Every job coater who buys one of our booths asks what moves the guns. We buy that machine in, it comes late, and it eats our margin. I want our own automatic powder coating reciprocator: a free-standing machine beside the opening in the booth wall that sweeps four automatic guns up and down while the conveyor carries the work past. We'd sell about 60 a year. Build cost should stay under €4,000 without guns and cabinet. Customers run it two shifts and look after it themselves, so worn parts must change with hand tools.

Work hangs between 700 and 2,000 mm above the floor, and the guns should turn round clear of it. Top speed is 40 m/min with 20 kg of guns, mounts and hoses aboard. With the machine against the wall, the nozzles must reach at least 550 mm past its face, through an opening 450 mm wide. Each gun should tilt 5 degrees either way and draw back 300 mm for deep work. Our guns are 56 mm wide with two M6 holes, 40 mm apart, in each side. There's 2.8 m of headroom and 700 by 950 mm of floor, not counting guns or loose hoses. Keep it under 220 kg, because two people move it away for cleaning.

Powder gets everywhere: it's dust zone 22, and the guns make 100 kV, so all metal near them must be earthed. Our cabinet has the inverter, PLC, 24 V supply and safety relay. It runs on 230 V and feeds a 750 W drive; I want one plug-in lead to the machine. If power drops, the guns stay where they are. We have a normal fabrication shop with welding, lathes, lasers, saws, press brakes, machining centres and a coating line, plus outside suppliers for castings, mouldings, extrusions, gears, forgings, plating and circuit boards.

# The design

**What the work and the wall ask for**

The guns must reverse off the work, so I add about 100 mm at each end of the 1,300 mm: a 1,500 mm stroke, nozzles from 597 to 2,097 mm. Turning within the tighter 97 mm from 0.67 m/s takes 0.67²/(2 × 0.097) = 2.3 m/s². The worst running case for the guide is all 20 kg out at the gun holders, 700 mm from the mast's middle, at that reversal: 20 × (9.81 + 2.3) = 242 N. My handling case is a 150 N sideways knock on a nozzle.

**Fitting the travel under the ceiling**

The mast must hold the stroke, a 300 mm carriage, 65 mm of overrun at each end and two 50 mm buffers: 1,500 + 300 + 130 + 100 = 2,030 mm. Base and foot put its lower end at 365 mm, and the top pulley and cap need 105 mm above it. That makes 2,500 mm.

A motor on top would save the low drive, but would put 17.6 kg at the height where a machine on wheels least wants it. The gearmotor lies in the base, lengthwise, and its cowl ends 30 mm short of the front frame tube. Across the base, shaft and encoder end 212 mm from the middle, with the frame rail at 217 mm. I keep both inside the frame, which leads to a base of 520 by 750 mm.

It rolls on four casters rated 110 kg each. On an uneven floor two of them may carry everything: 93 kg each at the machine's 186 kg, which is 18 kg too much for a 75 kg caster, and 110 kg each at the 220 kg limit.

**A guide that runs dry**

Ground rails with ball carriages are stiff, but they need grease, which binds powder into paste, and they would take a large share of €4,000. A roller carriage inside a slotted column makes the column an open section, weak in twist. I use a closed S235 tube, 100 × 100 × 4 mm, with a welded cage outside it on eight acetal rollers, 50 mm across.

The belt lifts the cage 120 mm behind the mast's middle, so the 242 N acts on an 820 mm lever, 198 N m, and the cage's own 13 kg adds about 20 N m. The front and rear rollers stand 230 mm apart in height: 218/0.23 = 950 N on a roller, or 475 N on each of its two sealed 6001 bearings, whose static rating is about 2.4 kN. A limit stop on the way down, at 0.67²/(2 × 0.021) = 10.7 m/s², raises these to about 1,600 and 800 N. With the carriage up, the mast (I = 2.26 × 10⁶ mm⁴) bends 169,000 × 1,765²/(2 × 210,000 × 2.26 × 10⁶) = 0.55 mm. Two faces have fixed axles; on the other two, jack screws take out the play.

**Belt, balance and motor**

Chain needs oil, so it loses for the same reason as greased rails. A 30 mm toothed belt with 8 mm pitch and steel cords runs on 36-tooth pulleys. One run carries the cage. The other passes down inside the mast and carries an 85 mm square counterweight: 21 kg as plain bar, about 18 kg after its cuts.

The motor could lift the load unbalanced. But cage and payload come to about 33 kg, and the weight cuts the steady pull from 324 to 147 N, which spares the worm and leaves less to fall on the buffers if the brake fails. Reversal adds about 51 × 2.3 = 117 N.

At 1,400 rpm and 10:1, with 288 mm a turn, the carriage makes 40 m/min. The motor's 5.1 N m gives 5.1 × 10 × 0.85/0.0458 = about 940 N in the belt, against 264 N needed; the rest covers rotor inertia and friction. The inverter's peak is 1,400 N. Polyurethane pads tension the belt to about 900 N, an estimate to be measured. The gearbox bracket has a rib on each side of the pulley to take that pull up into the mast seat.

**Stopping and holding**

A 10:1 worm can run backwards, so a spring-applied 10 N m brake sits on the motor. The 147 N imbalance asks 147 × 0.0458/10 = 0.7 N m of it. A limit switch trips 5 mm past the stroke. The carriage then runs 34 mm while relay and brake drop, and about 21 mm braking: 55 of the 60 mm to the buffers. That assumes 50 ms for relay and brake, and the 5 mm left is only 7 ms more, so the run-on must be measured before release; if it is longer, the brake must be switched faster. The buffers give 20 mm more before steel meets steel.

**Carrying guns through a closed column**

Only an 8 mm blade passes the column's 30 mm slot. Two rubber lips close the slot and a tapered acetal shoe parts them. The knock bends the blade flatwise: at its bolt holes 150 × 828/832 mm³ = 149 MPa. The blade is S355, which leaves a factor of 2.4.

Outside, a 30 mm aluminium crossbar carries four arms at 100 mm pitch. The group is 379 mm wide over its screw heads. Pinch clamps let guns slide back 398 mm, and a slotted plate on the guns' M6 holes gives 8 degrees of tilt each way.

**Dust, leads, hoses and earth**

The base is closed toward the booth. A 55 m³/h filter fan blows in at the rear of one side door; if motor and worm lose 300 W, the air warms by 300/18 = 17 K before filter losses.

The lead plugs into an 18-pole socket on the lid of a gasketed junction box, and every internal lead leaves by a gland. No lead moves inside the column. The gun hoses hang from a rest at 1,362 mm, near the middle of their travel, which keeps the free loops short. Plastic rollers insulate the carriage, so it has its own flexible earth lead, and the aluminium rack stays bare so that each clamp passes the earth on. That lead starts at a boss welded to the frame and rises with the hoses. One from the booth would have to be undone at every move, and could be left off. Pulling the machine's plug opens the limit switches' circuits, which cuts the guns.

**Making sixty a year**

Sixty machines don't pay for castings or moulds. The frame is sawn 40 × 3 tube, welded; plates are laser-cut and covers are laser-cut from 1.5 and 2 mm DC01, and folded where they need it. Shafts and rollers are turned; gun clamps and counterweight are milled from bar. Holes that set the mast and head are finished after welding. Gearmotor, pulleys, belt, bearings, encoder, casters and switches are bought.

**Assembly and service**

The frame comes first, then the gearmotor through the front and the shaft parts through the side doorways. The mast is bolted and dowelled down, and the cage slides on from above. The counterweight is lowered in with the open belt already clamped to it, and the head follows. The belt ends are clamped from the rear before the column covers and guns go on.

For service, a 10 mm pin through mast and counterweight holds the weight before belt, drive or guns come off. The carriage then stands 65 mm above its buffers, so it must be propped before the belt is loosened. Two 30 mm steel bars come with the machine for this. The gap under the cage is 65 + 50 = 115 mm, so they are 113 mm long to slide in. They stand on the foot plate, just in front of the buffers, under the cage's lower ring; the model leaves them out. The column shells hang on hooks with their screws out.

**Check against the brief**

- Work height: met; the nozzles pass it by 103 mm below and 97 mm above, of which 5 degrees of tilt can take 25 mm.
- Speed, and 230 V at 750 W: met, 40 m/min.
- Payload of 20 kg: met by motor and guide, missed by the crossbar's two clamps at a limit stop. The gearbox's output bearings also carry the belt's 2 × 900 N on an overhanging pulley, to be confirmed with the supplier. The two clamps that hold the crossbar are to be tested: with everything at the holders each takes 55 N m, which needs 12 kN in an M8 screw at friction 0.15. A limit stop on the way down makes that 94 N m and 21 kN, more than the 17 kN or so of a tightened class 8.8 screw, so each of these clamps must first be widened for a second screw.
- Reach past the wall: met, 637 mm, or about 604 mm if a front brake pedal points at the wall.
- Wall opening: met, 379 mm.
- Gun fit, tilt and draw-back: met, with 8 degrees and 398 mm; the hoses must be re-tied to draw a gun back.
- Height: met, 2,503 mm over the cap's screw heads.
- Floor: met, about 604 by 833 mm with pedals swung out.
- Mass: met by estimate, 186 kg; weigh the first unit. Safe moving by two people is missed, as the machine tips too easily.
- Holding without power: met while belt and gearbox are whole, after about 55 mm of run-on from full speed; missed if either breaks.
- One plug-in lead: met for power, signals and earth; the carriage's earth lead starts at the frame.
- Hand-tool service: met by layout for lips and shoe; missed for belt and rollers, which need a lift that isn't worked out. The belt is also clamped to the counterweight inside the mast, so changing it means taking off the head and raising the weight until that clamp is clear. The rollers with jack screws go in from inside the cage, so changing them means taking head, counterweight and carriage off the mast. Both jobs are to be tested on the first unit.
- Dust zone: missed for now; earthing: to be tested. The filter fan and the plug connector aren't specified for zone 22 yet, and must be replaced by types that are. The counterweight relies on the antistatic belt for its earth.
- Two-shift life of rollers, lips and belt: to be tested.
- Cost: not costed; the sum against €4,000 is due before release. Dry rollers on stock tube, metal parts without tooling and a bought gearmotor serve it.

Weak spots that must go: nothing catches the carriage if the belt breaks, so the belt needs a replacement date. The track is narrow: with the wheels trailing inward, a sideways push of 186 × 9.81 × 0.199/2.0 = 182 N at 2 m tips the machine, so it must be pushed low.

**What can still drop or tip**

These three needs are missed, and the model below has nothing for them yet:

- A catch on the cage must grip the mast when the cage runs down too fast, since a belt torn below the cage stays taut above it; its grip has to be worked out and drop-tested.
- Outriggers must swing out for each move, and a floor latch must hold the machine at work. Both have to be sized for a push at 2 m and the 150 N knock.
- A hand-winched lift that takes parts off the mast from beside it must come with the machine. Its height, its reach and its grip on weight and cage have to be worked out. A hoist has no room overhead: the service pin bars the carriage's way, so the weight comes out first, and its top passes at 2,395 + 374 = 2,769 mm, 31 mm under the ceiling and too close for its 45 mm eye bolt.

All of them hold up release, and those built into the machine may together add 220 − 186 = 34 kg at most.

design.py (build123d, millimetres) builds the pieces and their assembly, and ends with product, the parts list, where each made piece names the folder of its shop programs. Its other words: bodies: what moves as one, the first standing still; joins: how the copies of a body hold; joints: a tree, each at 0 in the pose drawn; stops: copies that meet at the end of a range; couples: gears, screws, belts and cables; rolls: how it runs on the floor; cables: drawn only; order: each copy with the way it comes from, and how far; show: about six seconds of the product at work; along: threaded on before the wire is fixed; bends: pressed aside as the other moves; carries: the load of its use; yearly: how many are made in a year; spec: the ratings, loads, sizes and flows of such a product; drives: what moves each axis; tools: tool points with their payload. Part 1 of 3:

FILE: design.py
"""Vertical reciprocator for four automatic powder guns. The origin is on the floor under the mast; the booth lies toward +y."""

import math

from build123d import *


# ---------------------------------------------------------------- sizes
# Base
BASE_W, BASE_D, BASE_Y = 520, 750, -5
BASE_BOTTOM, BASE_TOP = 80, 345
HOOD_T, SHEET_T = 2, 1.5
PANEL_FLANGE, PANEL_SCREW_X, SKIRT_SCREW_Z = 20, 105, 95
HOOD_SCREW_Y = (-300, 300)
PAN_SCREW_Y = (-230, 0, 230)
WINDOW_W, WINDOW_H, WINDOW_X, WINDOW_Z = 120, 92, -148, 258
DOOR_L, DOOR_H, DOORWAY_L, DOORWAY_H, DOOR_SCREW_Y = 530, 254, 470, 176, (-240, 0, 240)
FILTER, FILTER_CUT, FILTER_Y, FILTER_DEPTH, FAN_DEPTH = 148, 124, 150, 18, 58
TUBE, TUBE_WALL, FRAME_TOP = 40, 3, 341  # welded frame
BEARER_Y = (-155, 125)
NUT_HOLE, NUT_FLANGE = 7, 1  # M5 rivet nuts; the covers stand on their flanges, clear of the frame
RAIL_L = BASE_D - 2 * (SHEET_T + NUT_FLANGE)
UPPER_RAIL_L = RAIL_L - 2 * SHEET_T
CROSS_L = BASE_W - 2 * (HOOD_T + NUT_FLANGE + TUBE)
POST_L = FRAME_TOP - BASE_BOTTOM - 2 * TUBE
RAIL_X, END_Y = (CROSS_L + TUBE) / 2, (RAIL_L - TUBE) / 2
LOWER_Z, UPPER_Z = BASE_BOTTOM + TUBE / 2, FRAME_TOP - TUBE / 2
DOOR_Z = (LOWER_Z + UPPER_Z) / 2
CASTER_X, CASTER_Y, CASTER_PITCH, CASTER_D, CASTER_TRAIL = 221, 330, 45, 50, 22
PEDAL_REACH = 80  # from the swivel axis: 35 beyond the end panels
PAD, PAD_T = 72, 8
CASTER_H = BASE_BOTTOM - PAD_T
PAN_Z = BASE_BOTTOM - NUT_FLANGE - SHEET_T
CABLE_RAIL_W, CABLE_RAIL_T, CABLE_RAIL_Y = 20, 4, -180
BOSS_D, BOSS_H, BOSS_AT = 12, 10, (120, -351)  # earth boss, on the rear cross tube beside the panel's flange

# Column
HEIGHT, COLUMN_W, COLUMN_REAR, CHAMFER = 2500, 245, -160, 50
COLUMN_FRONT = 140
SEAM_Y = (COLUMN_REAR + COLUMN_FRONT) / 2
SEAM_GAP, RETURN, RETURN_END, SHELL_R = 1, 12, 12, 3
TAPE_W, TAPE_T = 7, 1.5  # foam in the seams
HOOK_W, HOOK_LEG, HOOK_T, HOOK_REACH = 40, 30, 2, 18
GASKET_T, GASKET_SQUEEZE = 5, 1.5
SHELL_Z = BASE_TOP + GASKET_T - GASKET_SQUEEZE
SHELL_L = HEIGHT - SHEET_T - SHELL_Z
COVER_SCREW_X = 57
COVER_SCREW_Y = 25  # from the seam
SLOT_W, SLOT_L, SLOT_Z = 30, 1880, 1320
LIP_T, LIP_RISE, LIP_L, LIP_END_T, STRIP_W, STRIP_T = 2, 17, SLOT_L - 2, 10, 20, 3
LIP_SCREW_X, LIP_SCREW_PITCH, LIP_SCREWS, LIP_SCREW_HOLE = 26, 230, 9, 5

# Mast
MAST, MAST_WALL, MAST_L = 100, 4, 2030
SEAT_T, SEAT_INSET, FOOT_T, HEAD_T = 12, 13, 12, 10
FOOT_Z = FRAME_TOP + SEAT_T
MAST_Z = FOOT_Z + FOOT_T
HEAD_Z = MAST_Z + MAST_L
MID_Z = MAST_Z + MAST_L / 2
FOOT_BOLTS = [(x, y) for x in (-80, 80) for y in (-55, 70)]
FOOT_DOWELS = [(-85, 38), (85, 38)]
GUSSET_W, GUSSET_H, GUSSET_T, GUSSET_X = 45, 30, 6, 36
CHEEK_W, CHEEK_H, CHEEK_T, CHEEK_PITCH, CHEEK_DROP, CHEEK_GAP = 76, GUSSET_H, 8, 50, 18, 1
DOG_D, DOG_L, DOG_HOLE, DOG_THREAD = 5.5, 4, 6, 16  # DIN 915 M8x20
PILLARS = [(x, y) for x in (-97, 97) for y in (-56, 70)]
PILLAR_AF, PILLAR_STUD = 13, 9
PILLAR_L = HEIGHT - SHEET_T - HEAD_Z - HEAD_T
CONDUIT_D, CONDUIT_WALL, CONDUIT_L, CONDUIT_THREAD, CONDUIT_AT = 16, 2, 2060, 16, (-101, -100)
LEAD_HOLE, FOOT_LEADS, HEAD_LEAD_AT = 12, [(90, -108), (98, -85)], (-92, -123)
SERVICE_PIN_D, SERVICE_PIN_L, SERVICE_HOLE, SERVICE_BORE = 10, 120, 10.5, 12
SERVICE_AT, SERVICE_STOW = (-19, 120), (-80, -116)  # y and z on the parked counterweight, where the pin's head passes behind the front shell; x and y in the foot plate

# Belt drive
TEETH, BELT_PITCH, BELT_W, BELT_BACK, WORM_RATIO = 36, 8, 30, 2.2, 10  # HTD 8M
PULLEY_D, PULLEY_FLANGE, PULLEY_W, PULLEY_HUB = 90.3, 98, 38, 14
MM_PER_DEGREE = TEETH * BELT_PITCH / 360
PULLEY_Y, DRIVE_Z = -74, 165
PEDESTAL_X, PEDESTAL_H, PEDESTAL_PITCH, PEDESTAL_FOOT = 62, 36.5, 105, 15  # UCP205
TOP_Z = HEAD_Z + HEAD_T + PEDESTAL_H
INNER_RUN_Y = PULLEY_Y + PULLEY_D / 2 + BELT_BACK  # the belt's back
OUTER_RUN_Y = PULLEY_Y - PULLEY_D / 2 - BELT_BACK
CORD = 1.5  # from the belt's back to its cords
CORD_Y = OUTER_RUN_Y + CORD
SHAFT_D, SHAFT_PLAY, TOP_SHAFT_L = 25, 0.02, 166
KEY_W, KEY_H, KEY_L, KEY_SEAT, KEY_X = 8, 7, 40, 4, -11  # DIN 6885
BRACKET_X, BRACKET_T, BRACKET_W, BRACKET_DROP = 32, 8, 120, 66
RIB_W, RIB_T, RIB_Y = 30, 6, 55
KEEPER_R, KEEPER_L = 54, 60  # 2.7 under the belt's back, less than a tooth's 3.4
WORM_CENTRES, BOX_W, BOX_SLEEVE, BOX_SPIGOT, BOX_PCD, BOX_THREAD = 50, 87, 92, 70, 85, 10  # worm box size 050
BOX_X = BRACKET_X + BRACKET_T + BOX_W / 2
SHAFT_START, COLLAR_D, STUB_START, STUB_END, STUB_D = -39, 32, 135, 152, 10
CLIP_X, CLIP_GROOVE_D, CLIP_GROOVE_W, CLIP_T = BOX_X + BOX_SLEEVE / 2 + 0.2, 23.9, 1.3, 1.2  # DIN 471
PULLEY_CLIP_X = -PULLEY_W / 2 - PULLEY_HUB - 0.1 - CLIP_GROOVE_W
COUPLING_X, ENCODER_X, ENCODER_PILOT, ENCODER_PCD = 154, 176, 30, 40
ENCODER_REACH = ENCODER_X - BOX_X - BOX_W / 2

# Carriage and counterweight
# From 670 mm/s with 20 kg the carriage runs 34 while safety relay and brake drop (50 ms) and brakes in 21; it has 60 from a limit to the buffers, which give 20 more.
STROKE, TRIP, OVERRUN, REFERENCE = 1500, 5, 65, 45
CAGE_H, RING_T, ANGLE, ANGLE_T, CAGE_GAP = 300, 5, 40, 4, 55
CAGE_Z, WEIGHT_Z = MID_Z - STROKE / 2, MID_Z + STROKE / 2
ANGLE_L = CAGE_H - 2 * RING_T
ROLLER_D, ROLLER_L, ROLLER_BORE, ROLLER_GROOVE = 50, 60, 27.91, 29.4
ROLLER_R = (MAST + ROLLER_D) / 2
ROLLER_Z = (80, 115)  # side rollers, front and rear rollers
BEARING_W, SPACER_L, SLEEVE_D, SLEEVE_COLLAR, AXLE_BORE = 8, 34, 16, 22, 12.2  # 6001
SHIM_T, AXLE_WASHER_T = 1, 2  # each axle is shimmed by 0.2 to 1.8, to suit the cage as welded
STACK_HALF = CAGE_GAP - SHIM_T / 2
SLEEVE_L = STACK_HALF - SPACER_L / 2 - BEARING_W
# The angles stand half a shim off the mast's middle, so the rear and left axles lie at their slots' ends and the other two can be set 1 each way.
AXLE_SLOT_AT, AXLE_SLOT_L = ROLLER_R - CAGE_GAP - SHIM_T / 2, 12 + 2 * SHIM_T
JACK_W, JACK_T, JACK_OUT, JACK_AT, JACK_SCREW_L = 20, 6, 13, 12, 16
PLATE_T, FRONT_PLATE_W, FRONT_PLATE_Y = 8, 70, 104
BLADE_Z, BLADE_ROOT, BLADE_SHOULDER, BLADE_TIP, BLADE_TAB, BLADE_L = 570, 140, 120, 100, 60, 90
BLADE_Y = FRONT_PLATE_Y + PLATE_T
BLADE_BOLTS = [(182, BLADE_Z - 33), (182, BLADE_Z + 33)]
SHOE_Y, SHOE_W, SHOE_WALL, SHOE_PLAY, SHOE_FLAT, SHOE_L, SHOE_TIP = 142, 20, 2, 0.5, 110, 180, 1
SHOE_T = PLATE_T + SHOE_PLAY + 2 * SHOE_WALL
ANCHOR_W, ANCHOR_T, ANCHOR_FLOOR, ANCHOR_Z, CHANNEL_W, EAR_L, EAR_R = 106, 20, 8, 44, 62, 14, 3
CLAMP_W, CLAMP_L, CLAMP_T, WEIGHT_CLAMP_T, GROOVE_D, GROOVE_DEPTH, GROOVES = 54, 64, 15, 10, 6, 3.6, 8
CLAMP_HOLES = [(x, z) for x in (-20, 20) for z in (-24, 24)]
ROD_X, ROD_L, SPRING_PAD_L, PAD_WASHER_T, SPRING_PADS = 43, 155, 30, 2, 3
TAKE_UP = 8  # the keeper nuts stand so far off the rings; the pads are set 6 short and pull the belt with 900 N
WEIGHT, WEIGHT_L, WEIGHT_CHANNEL, WEIGHT_THREAD, LIFTING_THREAD = 85, 374, 36, 10, 18
POCKET_W, POCKET_L, POCKET_R = 56, 80, 10
WHEEL_D, WHEEL_T, WHEEL_BEVEL, WHEEL_BORE, WHEEL_R, WHEEL_Z = 40, 11.6, 2.8, 8.1, 40.6, 167
NOTCH_SEAT, NOTCH_R, NOTCH_Z, NOTCH_CORNER = 6, 19, 144, 10
BUFFER_D, BUFFER_X, BUFFER_STUD = 40, 85, 10
BUFFER_H = CAGE_Z - CAGE_H / 2 - OVERRUN - MAST_Z
VANE_X, VANE_W, VANE_T = 62, 20, 4
SWITCH_Y, SWITCH_GAP, SWITCH_L = -115, 2, 32
SWITCH_BRACKET_X, SWITCH_BRACKET_W, SWITCH_BRACKET_T = 70, 30, 5
LIMIT_Z, REFERENCE_Z = CAGE_Z - CAGE_H / 2 - TRIP, CAGE_Z - CAGE_H / 2 + REFERENCE

# Gun rack
BAR_D, ARM_Z, ARM_Y = 30, 535, 170
GUN_X = (-150, -50, 50, 150)
BAR_WALL, BAR_L, ARM_L, BAR_BORE, BAR_STEP = 2.5, 340, 550, 30.1, 36  # for drawn tube EN 754-7
BAR_Z = ARM_Z - BAR_STEP
CROSS = 40
PINCH_AT, JAW_L, SLIT, PINCH_SINK = 24, 35, 2, 8.5
HOLDER_W, HOLDER_T, HOLDER_BASE, HOLDER_PITCH, HOLDER_X = 50, 25, 28, 36, 100
GUN_PLATE_Y, LUG_Y, LUG_BOTTOM = 206, SHOE_Y + SHOE_W + SHOE_PLAY, 487
BAR_Y = GUN_PLATE_Y + PLATE_T + HOLDER_BASE
GUN_Y, GUN_RISE, GUN_PITCH, GUN_TILT, TILT_W, TILT_T = 700, 62, 40, 8, 64, 6
GUN_SHIFT = HOLDER_X - GUN_X[2] - (HOLDER_T + CROSS) / 2  # of a cross clamp along the bar
GUN_CLOSE = GUN_X[2] - JAW_L - 1  # of an inner arm toward the middle, before the two holders meet

# Hose rest
REST_W, REST_H, REST_Z = 135, 110, 1215
REST_T, BACKING_T, HOSE_BAR_WALL = 5, 8, 3
REST_HOLES = [(x, z) for x in (-50, 50) for z in (-38, 38)]
STEM_D = 20
STEM_WALL, STEM_REACH, STEM_R = 2, 95, 50
HOSE_BAR_D, HOSE_BAR_L, HOSE_BAR_Z = 16, 450, 1362
TEE_D, TEE_BELOW, TEE_ABOVE = 32, 46, 12
TEE_SOCKET, TEE_PLAY = 30, 0.5
STEM_RISE = HOSE_BAR_Z - TEE_BELOW + TEE_SOCKET - REST_Z
HOSE_BAR_Y = COLUMN_REAR - REST_T - STEM_REACH
HOSE_D, LEAD_D, WRAP_D, STRAP_W = 14, 5, 36, 12

# Connection module: sizes from the middle of the socket
MODULE_T, MODULE_X, MODULE_Z = 2, (-67, 175), (-134, 39)  # it comes out to the rear, between the frame's tubes
JUNCTION_Y, JUNCTION_FRAME_T, JUNCTION_W, JUNCTION_H, JUNCTION_D = BASE_Y - END_Y + TUBE / 2, 6, 200, 143, 70
JUNCTION_AT = (sum(MODULE_X) / 2, sum(MODULE_Z) / 2)
SEAL_T, SEAL_SQUEEZE = 3, 1
MODULE_Y = JUNCTION_Y - SEAL_T + SEAL_SQUEEZE - MODULE_T
MODULE_SCREWS = [(x, z) for x in (-56, 54, 164) for z in (-127, 32)]
GLANDS = {"brake": (64, -103), "encoder": (40, -103), "reference": (16, -103), "lower limit": (-8, -103), "upper limit": (-32, -103), "fan": (-25, -50)}
MOTOR_GLAND, JUNCTION_EARTH_AT = (112, -98), (88, -40)
SOCKET_HOLES = [(x, z) for x in (-41.5, 41.5) for z in (-16, 16)]  # housing size 10B
BOARD_W, BOARD_H, BOARD_T, BOARD_AT, STANDOFF_L = 120, 76, 1.6, (16, -78), 10
BOARD_HOLES = [(x, y) for x in (-55, 55) for y in (-33, 33)]
DIN_X, DIN_Z, DIN_PITCH, EARTH_AT = 115, -45, 56, (130, -104)
RACK_EARTH_X, EARTH_CLIP_X, EARTH_CLIP_ARM = 38, 76, 11

PITCH = {3: 0.5, 4: 0.7, 5: 0.8, 6: 1, 8: 1.25, 10: 1.5, 12: 1.75}
CLEAR = {3: 3.4, 4: 4.5, 5: 5.5, 6: 6.6, 8: 9, 10: 11, 12: 13.5}
PX, NX, PY, NY, PZ, NZ = (1, 0, 0), (-1, 0, 0), (0, 1, 0), (0, -1, 0), (0, 0, 1), (0, 0, -1)
SIDES = (-1, 1)
CUT = Mode.SUBTRACT


# ---------------------------------------------------------------- features
def point(axis, along, u, v):
    """The point so far along an axis; u and v are the other two coordinates, in the order x, y, z."""
    return {"X": (along, u, v), "Y": (u, along, v), "Z": (u, v, along)}[axis]


def block(x0, x1, y0, y1, z0, z1, mode=Mode.ADD):
    with Locations(((x0 + x1) / 2, (y0 + y1) / 2, (z0 + z1) / 2)):
        Box(abs(x1 - x0), abs(y1 - y0), abs(z1 - z0), mode=mode)


def boss(axis, d, start, end, at=((0, 0),), mode=Mode.ADD):
    with Locations(*[point(axis, (start + end) / 2, u, v) for u, v in at]):
        Cylinder(d / 2, abs(end - start), rotation={"X": (0, 90, 0), "Y": (90, 0, 0), "Z": (0, 0, 0)}[axis], mode=mode)


def holes(axis, d, start, end, at=((0, 0),)):
    boss(axis, d, start, end, at, CUT)


def blind_threads(axis, d, start, end, at=((0, 0),)):
    """Tapped from start to end, and drilled three pitches further."""
    holes(axis, d, start, end, at)
    holes(axis, round(d - PITCH[d] + 0.01, 1), start, end + math.copysign(3 * PITCH[d], end - start), at)


def outline(plane, corners):
    """A sketch through corners (u, v) or (u, v, radius)."""
    with BuildSketch(plane) as sketch:
        Polygon(*[c[:2] for c in corners], align=None)
        for u, v, radius in (c for c in corners if len(c) == 3):
            fillet(sketch.vertices().sort_by_distance((u, v, 0))[0], radius)
    return sketch.sketch


def slab(axis, corners, start, end, mode=Mode.ADD):
    plane = {"X": Plane.YZ.offset(start), "Y": Plane.XZ.offset(-start), "Z": Plane.XY.offset(start)}[axis]
    extrude(outline(plane, corners), end - start, dir=point(axis, 1, 0, 0), mode=mode)


def turned(corners, mode=Mode.ADD):
    """A section (radius, z) revolved about z."""
    revolve(outline(Plane.XZ, corners), Axis.Z, mode=mode)


def oblong(w, h, r, u=0, v=0):
    return [(u + a * w / 2, v + b * h / 2, r) for a, b in ((-1, -1), (1, -1), (1, 1), (-1, 1))]


def both_sides(half):
    return half + [(-c[0], *c[1:]) for c in reversed(half)]


def circle_of(d, count, first=0):
    return [(d / 2 * math.cos(a), d / 2 * math.sin(a)) for a in (math.radians(first + 360 * k / count) for k in range(count))]


def hexagon(af):
    return circle_of(af / math.cos(math.pi / 6), 6)


def folded(line, t, radius=None):
    """The section of a sheet that lies to the left of a line; the inside radius is its thickness, if none is given."""
    points, r = [Vector(*p) for p in line], radius or t
    left = [Vector(a.Y - b.Y, b.X - a.X).normalized() for a, b in zip(points, points[1:])]
    near, far = [], []
    for p, a, b in zip(points, [left[0], *left], [*left, left[-1]]):
        q, turn = p + (a + b) * (t / (1 + a.dot(b))), a.cross(b).Z
        radii = [(), ()] if abs(turn) < 1e-9 else [(r + t,), (r,)] if turn > 0 else [(r,), (r + t,)]
        near.append((p.X, p.Y, *radii[0]))
        far.append((q.X, q.Y, *radii[1]))
    return near + far[::-1]


def octagon(inset, corner_relief=0):
    """The column's outline, set in."""
    x, rear, front = COLUMN_W / 2 - inset, COLUMN_REAR + inset, COLUMN_FRONT - inset
    c = CHAMFER - inset * (2 - math.sqrt(2)) + corner_relief
    return both_sides([(x - c, rear), (x, rear + c), (x, front - c), (x - c, front)])


def square_tube(axis, size, wall, length):
    slab(axis, oblong(size, size, 2 * wall), -length / 2, length / 2)
    slab(axis, oblong(size - 2 * wall, size - 2 * wall, wall), -length / 2, length / 2, CUT)


def rims(part, d):
    """The circular edges of one diameter."""
    return [e for e in part.edges().filter_by(GeomType.CIRCLE) if abs(e.radius - d / 2) < 1e-6]


BOX_HOLES = circle_of(BOX_PCD, 4, 45)
ENCODER_HOLES = circle_of(ENCODER_PCD, 3, 90)
CASTER_HOLES = [c[:2] for c in oblong(CASTER_PITCH, CASTER_PITCH, 0)]
LIP_SCREW_Z = [(k - (LIP_SCREWS - 1) / 2) * LIP_SCREW_PITCH for k in range(LIP_SCREWS)]
DOOR_SCREWS = [(y, z) for z in (SKIRT_SCREW_Z, UPPER_Z) for y in DOOR_SCREW_Y]
BUFFERS = [(s * BUFFER_X, 0) for s in SIDES]
SHELL_PINS = [(0, COLUMN_REAR + SHEET_T + HOOK_REACH), (0, COLUMN_FRONT - SHEET_T - HOOK_REACH)]
GROOVE_Z = [(k - (GROOVES - 1) / 2) * BELT_PITCH for k in range(GROOVES)]
PEDESTAL_BOLTS = [(s * PEDESTAL_X, PULLEY_Y + e * PEDESTAL_PITCH / 2) for s in SIDES for e in SIDES]
COVER_SCREW_Z = (FOOT_Z + FOOT_T / 2, HEAD_Z + HEAD_T / 2)
COVER_THREAD = 10
STANDOFFS = [(BOARD_AT[0] + x, BOARD_AT[1] + z) for x, z in BOARD_HOLES]
DIN_HOLES = [(DIN_X + s * DIN_PITCH / 2, DIN_Z) for s in SIDES]


# ---------------------------------------------------------------- base
def make_lower_rail():
    with BuildPart() as part:
        square_tube("Y", TUBE, TUBE_WALL, RAIL_L)
        holes("X", NUT_HOLE, 0, TUBE / 2, [(y, SKIRT_SCREW_Z - LOWER_Z) for y in HOOD_SCREW_Y + DOOR_SCREW_Y])
        holes("Z", NUT_HOLE, 0, -TUBE / 2, [(0, y) for y in PAN_SCREW_Y])
    return part.part


def make_upper_rail():
    with BuildPart() as part:
        square_tube("Y", TUBE, TUBE_WALL, UPPER_RAIL_L)
        holes("X", NUT_HOLE, 0, TUBE / 2, [(y, 0) for y in DOOR_SCREW_Y])
    return part.part


def make_sill():  # lower end tube
    with BuildPart() as part:
        square_tube("X", TUBE, TUBE_WALL, CROSS_L)
        holes("Y", NUT_HOLE, 0, -TUBE / 2, [(s * PANEL_SCREW_X, SKIRT_SCREW_Z - LOWER_Z) for s in SIDES])
    return part.part


def make_junction_frame():
    with BuildPart() as part:
        block(*MODULE_X, 0, JUNCTION_FRAME_T, LOWER_Z - WINDOW_Z, UPPER_Z - WINDOW_Z)
        slab("Y", oblong(JUNCTION_W, JUNCTION_H, 3, *JUNCTION_AT), 0, JUNCTION_FRAME_T, CUT)
        holes("Y", 5, 0, JUNCTION_FRAME_T, MODULE_SCREWS)
    return part.part


def make_junction_box():  # keeps the powder from board and terminals; its corners and rim are welded shut
    (u, v), x, z, floor = JUNCTION_AT, JUNCTION_W / 2 + SHEET_T, JUNCTION_H / 2 + SHEET_T, JUNCTION_D
    relief, gap = 3 * SHEET_T, SHEET_T + 0.2
    with BuildPart() as part:
        slab("Z", folded([(u + x, 0), (u + x, floor), (u - x, floor), (u - x, 0)], SHEET_T), v - z + relief, v + z - relief)
        slab("X", folded([(0, v - z), (floor, v - z), (floor, v + z), (0, v + z)], SHEET_T), u - x + relief, u + x - relief)
        for s in SIDES:
            block(u + s * x, u + s * (x - SHEET_T), 0, floor - relief, v - z + gap, v + z - gap)
            block(u - x + gap, u + x - gap, 0, floor - relief, v + s * z, v + s * (z - SHEET_T))
        for d, at in ((12.3, GLANDS.values()), (16.3, [MOTOR_GLAND]), (5, [JUNCTION_EARTH_AT])):
            holes("Y", d, floor - SHEET_T, floor, at)
    return part.part


def make_module_gasket():
    with BuildPart() as part:
        block(MODULE_X[0] + 2 * MODULE_T, MODULE_X[1] - 2 * MODULE_T, 0, SEAL_T, *MODULE_Z)
        slab("Y", oblong(JUNCTION_W, JUNCTION_H, 3, *JUNCTION_AT), 0, SEAL_T, CUT)
        holes("Y", 6, 0, SEAL_T, MODULE_SCREWS)
    return part.part


def make_cable_rail():  # the leads are tied to it, clear of the belt
    with BuildPart() as part:
        Box(CROSS_L, CABLE_RAIL_W, CABLE_RAIL_T)
    return part.part


def make_cross_tube():
    with BuildPart() as part:
        square_tube("X", TUBE, TUBE_WALL, CROSS_L)
    return part.part


def make_earth_boss():  # stands out through the hood, so that the carriage's earth lead stays on when covers come off
    with BuildPart() as part:
        boss("Z", BOSS_D, 0, BOSS_H)
        holes("Z", 5, 0, BOSS_H)
    return part.part


def make_post():
    with BuildPart() as part:
        square_tube("Z", TUBE, TUBE_WALL, POST_L)
    return part.part


def make_caster_pad():
    with BuildPart() as part:
        slab("Z", oblong(PAD, PAD, 6), 0, PAD_T)
        holes("Z", 6, 0, PAD_T, CASTER_HOLES)
    return part.part


def mast_mouth(t):
    """The mast's bore runs on through foot and head, for the counterweight's overrun."""
    slab("Z", oblong(MAST - 2 * MAST_WALL, MAST - 2 * MAST_WALL, MAST_WALL), 0, t, CUT)


def belt_slot(t, side):
    slab("Z", oblong(BELT_W + 10, 14, 4, 0, PULLEY_Y + side * (PULLEY_D / 2 - 1)), 0, t, CUT)


def make_mast_seat():
    with BuildPart() as part:
        slab("Z", octagon(SEAT_INSET), 0, SEAT_T)
        for s in SIDES:
            belt_slot(SEAT_T, s)
        holes("Z", 12, 0, SEAT_T, FOOT_BOLTS)
        holes("Z", 8, 0, SEAT_T, FOOT_DOWELS)
        holes("Z", LEAD_HOLE, 0, SEAT_T, [*FOOT_LEADS, SERVICE_STOW])
        slab("Z", oblong(30, LEAD_HOLE, 5, CONDUIT_AT[0] - 9, CONDUIT_AT[1]), 0, SEAT_T, CUT)
    return part.part


def make_gearbox_bracket():  # mates with the side face of a size 050 worm box
    with BuildPart() as part:
        slab("X", both_sides([(BRACKET_W / 2, -BRACKET_DROP, 15), (BRACKET_W / 2, FRAME_TOP - DRIVE_Z)]), 0, BRACKET_T)
        holes("X", BOX_SPIGOT, 0, BRACKET_T)
        holes("X", CLEAR[8], 0, BRACKET_T, BOX_HOLES)
        holes("X", 6, 0, BRACKET_T, [(0, -KEEPER_R)])
        chamfer(max(rims(part, BOX_SPIGOT), key=lambda e: e.arc_center.X), 0.5)
    return part.part


def make_bracket_rib():  # one each side of the drive pulley takes the belt's pull straight up into the seat
    with BuildPart() as part:
        slab("Y", [(0, -45), (0, FRAME_TOP - DRIVE_Z - 6), (-6, FRAME_TOP - DRIVE_Z), (-RIB_W, FRAME_TOP - DRIVE_Z), (-RIB_W, 30), (-10, -45)], -RIB_T / 2, RIB_T / 2)
    return part.part


def make_gusset():
    with BuildPart() as part:
        slab("X", [(6, 0), (GUSSET_W, 0), (GUSSET_W, 8), (8, GUSSET_H), (0, GUSSET_H), (0, 6)], -GUSSET_T / 2, GUSSET_T / 2)
    return part.part


def make_base_hood():
    x, h = BASE_W / 2, BASE_TOP - BASE_BOTTOM
    with BuildPart() as part:
        slab("Y", folded([(x, -h), (x, 0), (-x, 0), (-x, -h)], HOOD_T), BASE_Y - BASE_D / 2, BASE_Y + BASE_D / 2)
        slab("Z", octagon(SEAT_INSET - 1), -HOOD_T, 0, CUT)
        holes("Z", BOSS_D + 1, -HOOD_T, 0, [BOSS_AT])
        holes("X", 6, -x, x, [(BASE_Y + y, SKIRT_SCREW_Z - BASE_TOP) for y in HOOD_SCREW_Y] + [(BASE_Y + y, z - BASE_TOP) for y, z in DOOR_SCREWS])
        slab("X", oblong(DOORWAY_L, DOORWAY_H, 10, BASE_Y, DOOR_Z - BASE_TOP), -x, x, CUT)
    return part.part


def make_side_door():  # shaft, pulley, coupling and encoder go in and out behind these two
    with BuildPart() as part:
        slab("X", oblong(DOOR_L, DOOR_H, 8), 0, SHEET_T)
        slab("X", oblong(FILTER_CUT, FILTER_CUT, 1, FILTER_Y), 0, SHEET_T, CUT)
        holes("X", 6, 0, SHEET_T, [(y, z - DOOR_Z) for y, z in DOOR_SCREWS])
    return part.part


def end_panel():
    """Its top flange slides in between hood and frame; two screws hold the lower edge."""
    x, h = BASE_W / 2 - HOOD_T - 1, FRAME_TOP + SHEET_T - BASE_BOTTOM
    slab("X", folded([(PANEL_FLANGE, h), (0, h), (0, 0)], SHEET_T), -x, x)
    holes("Y", 6, 0, SHEET_T, [(s * PANEL_SCREW_X, SKIRT_SCREW_Z - BASE_BOTTOM) for s in SIDES])


def make_rear_panel():
    with BuildPart() as part:
        end_panel()
        slab("Y", oblong(WINDOW_W, WINDOW_H, 3, WINDOW_X, WINDOW_Z - BASE_BOTTOM), 0, SHEET_T, CUT)
    return part.part


def make_front_panel():  # closed toward the booth
    with BuildPart() as part:
        end_panel()
    return part.part


def make_floor_pan():
    x, y, notch_x, notch_y = RAIL_X + 12, END_Y + 12, CASTER_X - PAD / 2 - 4, CASTER_Y - PAD / 2 - 4
    with BuildPart() as part:
        slab("Z", both_sides([(notch_x, -y, 3), (notch_x, -notch_y, 6), (x, -notch_y, 3), (x, notch_y, 3), (notch_x, notch_y, 6), (notch_x, y, 3)]), 0, SHEET_T)
        holes("Z", 6, 0, SHEET_T, [(s * RAIL_X, v) for s in SIDES for v in PAN_SCREW_Y])
    return part.part


def make_connector_plate():
    (x0, x1), (z0, z1), depth = MODULE_X, MODULE_Z, TUBE - 5
    with BuildPart() as part:
        slab("Z", folded([(x1, -depth), (x1, MODULE_T), (x0, MODULE_T), (x0, -depth)], MODULE_T), z0, z1)
        slab("Y", oblong(65, 35, 3), 0, MODULE_T, CUT)  # panel cut-out of housing size 10B
        holes("Y", 5.4, 0, MODULE_T, SOCKET_HOLES + DIN_HOLES)
        holes("Y", 4.2, 0, MODULE_T, STANDOFFS)
        holes("Y", 5, 0, MODULE_T, [EARTH_AT])
        holes("Y", 6, 0, MODULE_T, MODULE_SCREWS)
    return part.part


def make_connection_board():
    with BuildPart() as part:
        block(-BOARD_W / 2, BOARD_W / 2, -BOARD_H / 2, BOARD_H / 2, 0, BOARD_T)
        holes("Z", 3.2, 0, BOARD_T, BOARD_HOLES)
    return part.part


# ---------------------------------------------------------------- drive
def keyseats(*middles):
    for z in middles:
        with BuildSketch(Plane.YZ.offset(SHAFT_D / 2 - KEY_SEAT)) as seat:
            with Locations((0, z)):
                SlotOverall(KEY_L, KEY_W, rotation=90)
        extrude(seat.sketch, KEY_SEAT, mode=CUT)


SHAFT_R = (SHAFT_D - SHAFT_PLAY) / 2
CENTRE_DEPTH = 2.5
STUB_R = (STUB_D - SHAFT_PLAY) / 2
COLLAR = (PULLEY_W / 2, BOX_X - BOX_SLEEVE / 2)
DRIVE_SHAFT = [(SHAFT_R - 1, SHAFT_START), (SHAFT_R, SHAFT_START + 1), (SHAFT_R, COLLAR[0]), (COLLAR_D / 2 - 0.5, COLLAR[0]), (COLLAR_D / 2, COLLAR[0] + 0.5),
               (COLLAR_D / 2, COLLAR[1] - 0.5), (COLLAR_D / 2 - 0.5, COLLAR[1]), (SHAFT_R, COLLAR[1]), (SHAFT_R, STUB_START - 1), (SHAFT_R - 1, STUB_START),
               (STUB_R, STUB_START), (STUB_R, STUB_END - 0.5), (STUB_R - 0.5, STUB_END)]


def centre_hole(z):
    turned([(0, z), (CENTRE_DEPTH * math.tan(math.pi / 6), z), (0, z - CENTRE_DEPTH)], CUT)


def make_drive_shaft():
    with BuildPart() as part:
        turned([(0, SHAFT_START), *DRIVE_SHAFT, (0, STUB_END)])
        centre_hole(STUB_END)
        for z in (CLIP_X, PULLEY_CLIP_X):
            turned([(CLIP_GROOVE_D / 2, z), (SHAFT_D, z), (SHAFT_D, z + CLIP_GROOVE_W), (CLIP_GROOVE_D / 2, z + CLIP_GROOVE_W)], CUT)
        keyseats(KEY_X, BOX_X)
    return part.part


def make_top_shaft():
    with BuildPart() as part:
        Cylinder(SHAFT_R, TOP_SHAFT_L)
        chamfer(rims(part, 2 * SHAFT_R), 1)
        centre_hole(TOP_SHAFT_L / 2)
        keyseats(KEY_X)
    return part.part


def make_encoder_bracket():
    reach, top, half = ENCODER_REACH, 56, 42
    with BuildPart() as part:
        slab("Y", folded([(reach, -24), (reach, top), (0, top), (0, 20)], MODULE_T), -half, half)
        for s in SIDES:
            slab("X", [(s * 23, -24), (s * half, -24), (s * half, 44), (s * 23, 44, 4)], reach - MODULE_T, reach, CUT)
        holes("X", BOX_SPIGOT + 0.4, 0, MODULE_T)
        holes("X", CLEAR[8], 0, MODULE_T, BOX_HOLES[:2])
        holes("X", ENCODER_PILOT + 0.3, reach - MODULE_T, reach)
        holes("X", CLEAR[4], reach - MODULE_T, reach, ENCODER_HOLES)
    return part.part


# ---------------------------------------------------------------- mast
def make_mast():
    with BuildPart() as part:
        square_tube("Z", MAST, MAST_WALL, MAST_L)
        holes("X", DOG_HOLE, -MAST / 2, MAST / 2, [(s * CHEEK_PITCH / 2, MAST_L / 2 - CHEEK_DROP) for s in SIDES])
        holes("X", SERVICE_HOLE, -MAST / 2, MAST / 2, [(SERVICE_AT[0], STROKE / 2 + SERVICE_AT[1])])  # above the side rollers' stroke
    return part.part


def end_plate(t):
    """Foot and head fill the column, bear the buffers and hold the shells by screws in their edges."""
    x = COLUMN_W / 2 - SHEET_T
    slab("Z", octagon(SHEET_T, 2), 0, t)
    mast_mouth(t)
    holes("Z", 8, 0, t, BUFFERS)
    for s, y in zip(SIDES, (COLUMN_REAR + SHEET_T, COLUMN_FRONT - SHEET_T)):
        blind_threads("X", 5, s * x, s * (x - COVER_THREAD), [(SEAM_Y + e * COVER_SCREW_Y, t / 2) for e in SIDES])
        blind_threads("Y", 5, y, y - s * COVER_THREAD, [(e * COVER_SCREW_X, t / 2) for e in SIDES])


def make_foot_plate():
    with BuildPart() as part:
        end_plate(FOOT_T)
        belt_slot(FOOT_T, -1)
        holes("Z", CLEAR[12], 0, FOOT_T, FOOT_BOLTS)
        holes("Z", 8.1, 0, FOOT_T, FOOT_DOWELS)
        holes("Z", CONDUIT_D, 0, FOOT_T, [CONDUIT_AT])
        holes("Z", LEAD_HOLE, 0, FOOT_T, FOOT_LEADS)
        holes("Z", SERVICE_HOLE, 0, FOOT_T, [SERVICE_STOW])
    return part.part


def make_head_plate():
    with BuildPart() as part:
        end_plate(HEAD_T)
        slab("Z", oblong(PULLEY_W + 14, PULLEY_FLANGE + 12, 6, 0, PULLEY_Y), 0, HEAD_T, CUT)
        holes("Z", 10, 0, HEAD_T, PEDESTAL_BOLTS)
        holes("Z", 6, 0, HEAD_T, PILLARS)
        holes("Z", 8, 0, HEAD_T, SHELL_PINS)
        holes("Z", CONDUIT_D + 0.5, 0, HEAD_T, [CONDUIT_AT])
        holes("Z", LEAD_HOLE, 0, HEAD_T, [HEAD_LEAD_AT])
    return part.part


def make_head_cheek():  # dog-point screws pin the head to the mast, clamp it and line up the top pulley
    with BuildPart() as part:
        slab("X", both_sides([(CHEEK_W / 2, -CHEEK_H, 6), (CHEEK_W / 2, 0)]), 0, CHEEK_T)
        holes("X", 8, 0, CHEEK_T, [(s * CHEEK_PITCH / 2, -CHEEK_DROP) for s in SIDES])
        holes("X", 16, 0, CHEEK_T, [(s * (PULLEY_Y + PEDESTAL_PITCH / 2), 0) for s in SIDES])  # clears the pedestal bolts
    return part.part


def make_switch_bracket():  # each switch can be set 10 up or down
    with BuildPart() as part:
        slab("X", both_sides([(SWITCH_BRACKET_W / 2, 0), (SWITCH_BRACKET_W / 2, REFERENCE_Z - MAST_Z + 25, 6)]), 0, SWITCH_BRACKET_T)
        with BuildSketch(Plane.YZ):
            with Locations((0, (LIMIT_Z + REFERENCE_Z) / 2 - MAST_Z)):
                SlotCenterToCenter(REFERENCE_Z - LIMIT_Z + 20, 12.5, rotation=90)
        extrude(amount=SWITCH_BRACKET_T, mode=CUT)
    return part.part


def make_conduit():  # M16 x 1.5 conduit thread at its foot
    with BuildPart() as part:
        boss("Z", CONDUIT_D, 0, CONDUIT_L)
        holes("Z", CONDUIT_D - 2 * CONDUIT_WALL, 0, CONDUIT_L)
    return part.part


PILLAR_RELIEF_D, PILLAR_RELIEF_W = 4.6, 2


def make_cap_pillar():
    with BuildPart() as part:
        slab("Z", hexagon(PILLAR_AF), 0, PILLAR_L)
        turned([(0, -PILLAR_STUD), (2.3, -PILLAR_STUD), (3, 0.7 - PILLAR_STUD), (3, -PILLAR_RELIEF_W), (PILLAR_RELIEF_D / 2, -PILLAR_RELIEF_W), (PILLAR_RELIEF_D / 2, 0), (0, 0)])
        blind_threads("Z", 5, PILLAR_L, PILLAR_L - COVER_THREAD)
    return part.part


# ---------------------------------------------------------------- carriage
def make_cage_ring():
    with BuildPart() as part:
        slab("Z", both_sides([(VANE_X, -136, 6), (VANE_X, -99, 6), (105, -56, 6), (105, 61, 6), (48, BLADE_Y + 6, 6)]), 0, RING_T)
        slab("Z", oblong(MAST + 8, MAST + 8, 8), 0, RING_T, CUT)
        slab("Z", oblong(BELT_W + 8, 14, 3, 0, CORD_Y + 1), 0, RING_T, CUT)
        holes("Z", CLEAR[8], 0, RING_T, [(s * ROD_X, CORD_Y) for s in SIDES])
    return part.part


def make_cage_angle():  # rolled angle without its root fillet
    with BuildPart() as part:
        block(0, ANGLE, 0, ANGLE_T, -ANGLE_L / 2, ANGLE_L / 2)
        block(0, ANGLE_T, 0, ANGLE, -ANGLE_L / 2, ANGLE_L / 2)
        for plane, z in zip((Plane.XZ, Plane.YZ), ROLLER_Z):
            with BuildSketch(plane):
                with Locations(*[(AXLE_SLOT_AT, e * z) for e in SIDES]):
                    SlotOverall(AXLE_SLOT_L, AXLE_BORE)
            extrude(amount=ANGLE_T, both=True, mode=CUT)
    return part.part


def make_jack_block():  # its screw pushes an axle along its slot to take out the play, and holds it while the axle nut is tightened
    with BuildPart() as part:
        block(0, JACK_W, -JACK_W / 2, JACK_W / 2, 0, JACK_T)
        holes("Z", 6, 0, JACK_T, [(JACK_AT, 0)])
    return part.part


def make_switch_vane():  # covers its switches to the end of the overrun, and ties the rings against the belt's pull
    with BuildPart() as part:
        Box(VANE_T, VANE_W, ANGLE_L)
    return part.part


def make_cage_front():
    with BuildPart() as part:
        block(-FRONT_PLATE_W / 2, FRONT_PLATE_W / 2, 0, PLATE_T, -ANGLE_L / 2, ANGLE_L / 2)
        slab("Y", oblong(PLATE_T + 0.6, BLADE_TAB + 6, 2, 0, BLADE_Z - CAGE_Z), 0, PLATE_T, CUT)
    return part.part


def make_carriage_blade():  # its tab centres it in the cage's front for welding
    neck = SHOE_Y - BLADE_Y
    half = [(-6, BLADE_TAB / 2), (0, BLADE_TAB / 2), (0, BLADE_ROOT / 2), (neck, BLADE_SHOULDER / 2), (neck, BLADE_TIP / 2), (BLADE_L, BLADE_TIP / 2, 5)]
    with BuildPart() as part:
        slab("X", [(c[0], -c[1], *c[2:]) for c in half] + half[::-1], -PLATE_T / 2, PLATE_T / 2)
        holes("X", CLEAR[10], -PLATE_T / 2, PLATE_T / 2, [(y - BLADE_Y, z - BLADE_Z) for y, z in BLADE_BOLTS])
    return part.part


SHOE = both_sides([(SHOE_TIP / 2, -SHOE_L / 2), (SHOE_T / 2, -SHOE_FLAT / 2), (SHOE_T / 2, SHOE_FLAT / 2), (SHOE_TIP / 2, SHOE_L / 2)])


def make_blade_shoe():  # parts the lips at 9 degrees a side; it lies between the blade's shoulders and the gun plate's lug
    with BuildPart() as part:
        slab("Y", SHOE, 0, SHOE_W)
        with BuildSketch(Plane.XZ):
            SlotCenterToCenter(BLADE_TIP - 2, PLATE_T + SHOE_PLAY, rotation=90)
        extrude(amount=-SHOE_W, mode=CUT)
    return part.part


ROLLER_CLIP_Z = SPACER_L / 2 + BEARING_W


def make_roller():  # two 6001 bearings between DIN 472 circlips
    with BuildPart() as part:
        Cylinder(ROLLER_D / 2, ROLLER_L)
        Hole(ROLLER_BORE / 2)
        chamfer(rims(part, ROLLER_D), 1.5)
        chamfer(rims(part, ROLLER_BORE), 0.5)
        for e in SIDES:
            holes("Z", ROLLER_GROOVE, e * ROLLER_CLIP_Z, e * (ROLLER_CLIP_Z + CLIP_GROOVE_W))
    return part.part


def make_bearing_spacer():
    with BuildPart() as part:
        boss("Z", SLEEVE_D, 0, SPACER_L)
        holes("Z", AXLE_BORE, 0, SPACER_L)
        chamfer(rims(part, SLEEVE_D) + rims(part, AXLE_BORE), 0.3)
    return part.part


AXLE_SLEEVE = [(SLEEVE_COLLAR / 2 - 0.3, 0), (SLEEVE_COLLAR / 2, 0.3), (SLEEVE_COLLAR / 2, 5), (SLEEVE_D / 2, 8), (SLEEVE_D / 2, SLEEVE_L - 0.3), (SLEEVE_D / 2 - 0.3, SLEEVE_L)]


def make_axle_sleeve():
    with BuildPart() as part:
        turned([(0, 0), *AXLE_SLEEVE, (0, SLEEVE_L)])
        holes("Z", AXLE_BORE, 0, SLEEVE_L)
        chamfer(rims(part, AXLE_BORE), 0.3)
    return part.part


def make_belt_anchor():  # the belt's back lies on y = 0; the pad stacks stand on the two ears
    end, ear = CLAMP_L / 2, EAR_L - CLAMP_L / 2
    with BuildPart() as part:
        slab("Y", both_sides([(ANCHOR_W / 2, -end), (ANCHOR_W / 2, ear), (CLAMP_W / 2, ear, EAR_R), (CLAMP_W / 2, end)]), -ANCHOR_FLOOR, ANCHOR_T - ANCHOR_FLOOR)
        block(-CHANNEL_W / 2, CHANNEL_W / 2, 0, ANCHOR_T, -end, end, CUT)
        holes("Y", CLEAR[6], -ANCHOR_FLOOR, 0, CLAMP_HOLES)
        holes("Z", 8, -end, ear, [(s * ROD_X, CORD) for s in SIDES])
    return part.part


def toothed_plate(t, hole):
    """Grips eight teeth of an HTD 8M belt."""
    block(-CLAMP_W / 2, CLAMP_W / 2, 0, t, -CLAMP_L / 2, CLAMP_L / 2)
    with BuildSketch(Plane.YZ) as grooves:
        with Locations(*[(0, z) for z in GROOVE_Z]):
            SlotOverall(2 * GROOVE_DEPTH, GROOVE_D)
    extrude(grooves.sketch, CLAMP_W / 2, both=True, mode=CUT)
    holes("Y", hole, 0, t, CLAMP_HOLES)


CLAMP_SINK = 4  # the threads begin under the teeth


def make_belt_clamp():  # tapped, so that its screws go in from the open rear
    with BuildPart() as part:
        toothed_plate(CLAMP_T, 6)
        holes("Y", CLEAR[6], 0, CLAMP_SINK, CLAMP_HOLES)
    return part.part


def make_weight_clamp():
    with BuildPart() as part:
        toothed_plate(WEIGHT_CLAMP_T, CLEAR[6])
    return part.part


DIAGONALS = [Rot(0, 0, -45), Rot(0, 180, 0) * Rot(0, 0, -45)]  # top and bottom pair of wheels: x runs from corner to corner


def make_counterweight():
    with BuildPart() as notches:
        for s in SIDES:
            slab("Y", [(s * NOTCH_R, NOTCH_Z, NOTCH_CORNER), (s * WEIGHT, NOTCH_Z), (s * WEIGHT, WEIGHT_L), (s * NOTCH_R, WEIGHT_L)], -WEIGHT, NOTCH_SEAT)
        boss("Y", 6, 0, WEIGHT / 2, [(s * WHEEL_R, WHEEL_Z) for s in SIDES])
    with BuildPart() as part:
        Box(WEIGHT, WEIGHT, WEIGHT_L)
        block(-WEIGHT_CHANNEL / 2, WEIGHT_CHANNEL / 2, -WEIGHT / 2, INNER_RUN_Y, -WEIGHT_L / 2, WEIGHT_L / 2, CUT)
        slab("Y", oblong(POCKET_W, POCKET_L, POCKET_R), -WEIGHT / 2, INNER_RUN_Y, CUT)
        blind_threads("Y", 6, INNER_RUN_Y, INNER_RUN_Y + WEIGHT_THREAD, CLAMP_HOLES)
        blind_threads("Z", 10, WEIGHT_L / 2, WEIGHT_L / 2 - LIFTING_THREAD)  # for a DIN 580 eye bolt
        holes("X", SERVICE_BORE, -WEIGHT / 2, WEIGHT / 2, [SERVICE_AT])
        with Locations(*DIAGONALS):
            add(notches.part, mode=CUT)
    return part.part


def make_corner_wheel():
    with BuildPart() as part:
        Cylinder(WHEEL_D / 2, WHEEL_T)
        Hole(WHEEL_BORE / 2)
        chamfer(rims(part, WHEEL_D), WHEEL_BEVEL)
        chamfer(rims(part, WHEEL_BORE), 0.3)
    return part.part


# ---------------------------------------------------------------- column covers
def shell():
    """Half of the column, open toward +y; its seam lies on y = 0."""
    x, back, edge = COLUMN_W / 2, COLUMN_REAR - SEAM_Y, -SEAM_GAP / 2
    slab("Z", folded(both_sides([(RETURN - x, edge), (-x, edge), (-x, back + CHAMFER), (CHAMFER - x, back)]), SHEET_T, SHELL_R), 0, SHELL_L)
    relief = edge - SHELL_R - 2 * SHEET_T
    for s in SIDES:  # the return flanges end between foot and head, at a relief
        for e, end, stop in ((1, 0, MAST_Z + RETURN_END - SHELL_Z), (-1, SHELL_L, HEAD_Z - RETURN_END - SHELL_Z)):
            block(s * (x - RETURN), s * x, relief, 0, end, stop, CUT)
            block(s * (x - SHEET_T), s * x, relief, edge, end, stop - 2 * e)  # the side wall runs on to the seam
    holes("X", 6, -x, x, [(-COVER_SCREW_Y, z - SHELL_Z) for z in COVER_SCREW_Z])
    holes("Y", 6, back, back + SHEET_T, [(s * COVER_SCREW_X, z - SHELL_Z) for s in SIDES for z in COVER_SCREW_Z])
    return back


def make_rear_shell():
    with BuildPart() as part:
        back = shell()
        holes("Y", CLEAR[6], back, back + SHEET_T, [(x, REST_Z - SHELL_Z + z) for x, z in REST_HOLES])
    return part.part


def make_front_shell():
    with BuildPart() as part:
        back = shell()
        slab("Y", oblong(SLOT_W, SLOT_L, 2, 0, SLOT_Z - SHELL_Z), back, back + SHEET_T, CUT)
        holes("Y", LIP_SCREW_HOLE, back, back + SHEET_T, [(s * LIP_SCREW_X, SLOT_Z - SHELL_Z + z) for s in SIDES for z in LIP_SCREW_Z])
    return part.part


def make_shell_hook():  # a shell hangs by it on a pin in the head plate, and stays there with its screws out
    with BuildPart() as part:
        slab("X", folded([(0, HOOK_LEG), (0, 0), (HOOK_LEG, 0)], HOOK_T), -HOOK_W / 2, HOOK_W / 2)
        holes("Z", CLEAR[8], 0, HOOK_T, [(0, HOOK_REACH)])
    return part.part


LIP_ROOT = SLOT_W / 2 - 0.5
LIP = [(LIP_ROOT, 0), (LIP_SCREW_X + STRIP_W / 2, 0), (LIP_SCREW_X + STRIP_W / 2, LIP_T), (LIP_ROOT, LIP_T), (1.2, LIP_RISE), (0, LIP_RISE)]  # from the slot's middle


def make_slot_lip():  # the two lips lean out through the slot and meet in a ridge; the shoe bends each aside by 20 degrees
    with BuildPart() as part:
        slab("Z", LIP, -LIP_L / 2, LIP_L / 2)
        holes("Y", CLEAR[4], 0, LIP_T, [(LIP_SCREW_X, z) for z in LIP_SCREW_Z])
    return part.part


def make_lip_end():  # closes the ridge at top and bottom
    with BuildPart() as part:
        slab("Z", [(-LIP_ROOT, 0), (LIP_ROOT, 0), (0, LIP_RISE)], 0, LIP_END_T)
    return part.part


def make_lip_strip():
    with BuildPart() as part:
        slab("Y", oblong(STRIP_W, LIP_L, 3), 0, STRIP_T)
        holes("Y", 4, 0, STRIP_T, [(0, z) for z in LIP_SCREW_Z])
    return part.part

def make_top_cap():
    with BuildPart() as part:
        slab("Z", [(*c, SHELL_R + SHEET_T) for c in octagon(0)], 0, SHEET_T)
        holes("Z", 6, 0, SHEET_T, PILLARS)
    return part.part


def make_column_gasket():
    with BuildPart() as part:
        slab("Z", [(*c, 4) for c in octagon(-2)], 0, GASKET_T)
        slab("Z", octagon(SEAT_INSET), 0, GASKET_T, CUT)
    return part.part


# ---------------------------------------------------------------- hose rest
def make_hose_bracket():
    with BuildPart() as part:
        slab("Y", oblong(REST_W, REST_H, 4), 0, REST_T)
        holes("Y", CLEAR[6], 0, REST_T, REST_HOLES)
        holes("Y", 6, 0, REST_T)  # vents the stem
    return part.part


def make_backing_plate():
    with BuildPart() as part:
        slab("Y", oblong(REST_W, REST_H, 4), 0, BACKING_T)
        holes("Y", 6, 0, BACKING_T, REST_HOLES)
    return part.part


def make_hose_stem():
    with BuildPart() as part:
        with BuildLine() as path:
            FilletPolyline((0, 0, 0), (0, -STEM_REACH, 0), (0, -STEM_REACH, STEM_RISE), radius=STEM_R)
        with BuildSketch(Plane.XZ):
            Circle(STEM_D / 2)
            Circle(STEM_D / 2 - STEM_WALL, mode=CUT)
        sweep(path=path.line)
    return part.part


TEE_SCREW_Z = (0, TEE_SOCKET / 2 - TEE_BELOW)


def make_tee_clamp():
    with BuildPart() as part:
        boss("Z", TEE_D, -TEE_BELOW, TEE_ABOVE)
        chamfer(rims(part, TEE_D), 1.5)
        holes("Z", STEM_D + TEE_PLAY, -TEE_BELOW, TEE_SOCKET - TEE_BELOW)
        chamfer(min(rims(part, STEM_D + TEE_PLAY), key=lambda e: e.arc_center.Z), 0.5)
        holes("X", HOSE_BAR_D + TEE_PLAY, -TEE_D, TEE_D)
        holes("Y", 6, 0, TEE_D, [(0, z) for z in TEE_SCREW_Z])  # set screws
    return part.part


def make_hose_bar():
    with BuildPart() as part:
        boss("X", HOSE_BAR_D, -HOSE_BAR_L / 2, HOSE_BAR_L / 2)
        holes("X", HOSE_BAR_D - 2 * HOSE_BAR_WALL, -HOSE_BAR_L / 2, HOSE_BAR_L / 2)
    return part.part


# ---------------------------------------------------------------- gun rack
def make_gun_plate():  # notched for the inner arms
    top, wing, notch, tongue = BLADE_Z + BLADE_TIP / 2 + 8 - BAR_Z, HOLDER_X + 15, HOLDER_X - 15, GUN_X[2] - GUN_CLOSE - BAR_D / 2
    with BuildPart() as part:
        slab("Y", both_sides([(wing, -30, 5), (wing, 30, 5), (notch, 30, 4), (notch, 16, 5), (tongue, 16, 5), (tongue, top, 8)]), 0, PLATE_T)
        holes("Y", 5, 0, PLATE_T, [(RACK_EARTH_X, 0), (EARTH_CLIP_X, -EARTH_CLIP_ARM)])
        holes("Y", CLEAR[6], 0, PLATE_T, [(s * HOLDER_X, e * HOLDER_PITCH / 2) for s in SIDES for e in SIDES])
    return part.part


def make_gun_plate_lug():
    length = GUN_PLATE_Y - LUG_Y
    with BuildPart() as part:
        slab("X", [(0, -BLADE_TIP / 2, 6), (length - 10, LUG_BOTTOM - BLADE_Z), (length, LUG_BOTTOM - BLADE_Z), (length, BLADE_TIP / 2), (0, BLADE_TIP / 2, 6)], 0, PLATE_T)
        holes("X", CLEAR[10], 0, PLATE_T, [(y - LUG_Y, z - BLADE_Z) for y, z in BLADE_BOLTS])
    return part.part


def make_gun_bar():
    with BuildPart() as part:
        boss("X", BAR_D, -BAR_L / 2, BAR_L / 2)
        holes("X", BAR_D - 2 * BAR_WALL, -BAR_L / 2, BAR_L / 2)
    return part.part


def make_gun_arm():
    with BuildPart() as part:
        boss("Y", BAR_D, 0, ARM_L)
        holes("Y", BAR_D - 2 * BAR_WALL, 0, ARM_L)
    return part.part


def pinch_hole(axis, half, at):
    """For an M8 socket screw across a slit: sunk and clear in the near jaw, tapped in the far one."""
    holes(axis, 8, -half, 0, [at])
    holes(axis, CLEAR[8], 0, half, [at])
    holes(axis, 14, half - PINCH_SINK, half, [at])


HOLDER_THREAD = 14


def make_tube_clamp():  # holds the bar on the gun plate, and each gun on its arm
    with BuildPart() as part:
        block(-HOLDER_BASE, JAW_L, -HOLDER_W / 2, HOLDER_W / 2, -HOLDER_T / 2, HOLDER_T / 2)
        Hole(BAR_BORE / 2)
        chamfer(max(rims(part, BAR_BORE), key=lambda e: e.arc_center.Z), 0.5)
        block(0, JAW_L, -SLIT / 2, SLIT / 2, -HOLDER_T, HOLDER_T, CUT)
        pinch_hole("Y", HOLDER_W / 2, (PINCH_AT, 0))
        blind_threads("X", 6, -HOLDER_BASE, HOLDER_THREAD - HOLDER_BASE, [(s * HOLDER_PITCH / 2, 0) for s in SIDES])
    return part.part


def make_cross_clamp():
    half, z = CROSS / 2, BAR_STEP / 2
    with BuildPart() as part:
        Box(CROSS, CROSS, BAR_STEP + 2 * JAW_L)
        holes("X", BAR_BORE, -half, half, [(0, -z)])
        holes("Y", BAR_BORE, -half, half, [(0, z)])
        chamfer([e for e in rims(part, BAR_BORE) if e.arc_center.X + e.arc_center.Y > 0], 0.5)
        block(-half, half, -SLIT / 2, SLIT / 2, -z - JAW_L, -z, CUT)
        block(-SLIT / 2, SLIT / 2, -half, half, z, z + JAW_L, CUT)
        pinch_hole("Y", half, (0, -z - PINCH_AT))
        pinch_hole("X", half, (0, z + PINCH_AT))
    return part.part


def make_tilt_plate():  # the gun pivots on its front screw and is locked in the slot
    with BuildPart() as part:
        slab("X", both_sides([(13, -29, 4), (TILT_W / 2, 10, 10), (TILT_W / 2, GUN_RISE + 17, 6)]), -TILT_T / 2, TILT_T / 2)
        holes("X", CLEAR[6], -TILT_T, TILT_T, [(0, -HOLDER_PITCH / 2), (0, HOLDER_PITCH / 2), (GUN_PITCH / 2, GUN_RISE)])
        with BuildSketch(Plane.YZ):
            with BuildLine(mode=Mode.PRIVATE) as arc:
                CenterArc((GUN_PITCH / 2, GUN_RISE), GUN_PITCH, 180 - GUN_TILT, 2 * GUN_TILT)
            SlotArc(arc.edges()[0], CLEAR[6])
        extrude(amount=TILT_T, both=True, mode=CUT)
    return part.part


# ---------------------------------------------------------------- bought parts
HEX = {5: (8, 3.5, 4.7), 6: (10, 4, 5.2), 8: (13, 5.3, 6.8), 10: (16, 6.4, 8.4), 12: (18, 7.5, 10.8)}  # across flats, head, nut
SOCKET_HEAD = {3: (5.5, 2.5), 4: (7, 3), 5: (8.5, 4), 6: (10, 5), 8: (13, 6)}  # head, key
BUTTON_HEAD = {4: (7.6, 2.2, 2.5), 5: (9.5, 2.75, 3), 6: (10.5, 3.3, 4)}  # head, height, key
LOCK_WASHER_T, WASHER_T, SPRING_WASHER_T = 2.5, 1.6, 1.5
RIB_GRIP = 0.3  # by which end caps and grommets stand over their holes


def make_socket_screw(d, length):
    head, key = SOCKET_HEAD[d]
    with BuildPart() as part:
        boss("Z", d, -length, 0)
        boss("Z", head, 0, d)
        slab("Z", hexagon(key), d / 2, d, CUT)
    return part.part


def make_button_screw(d, length):
    head, high, key = BUTTON_HEAD[d]
    with BuildPart() as part:
        turned([(0, -length), (d / 2, -length), (d / 2, 0), (head / 2, 0), (head / 2, 0.4), (0.4 * head, 0.55 * high), (0.65 * key, high), (0, high)])
        slab("Z", hexagon(key), 1, high, CUT)
    return part.part
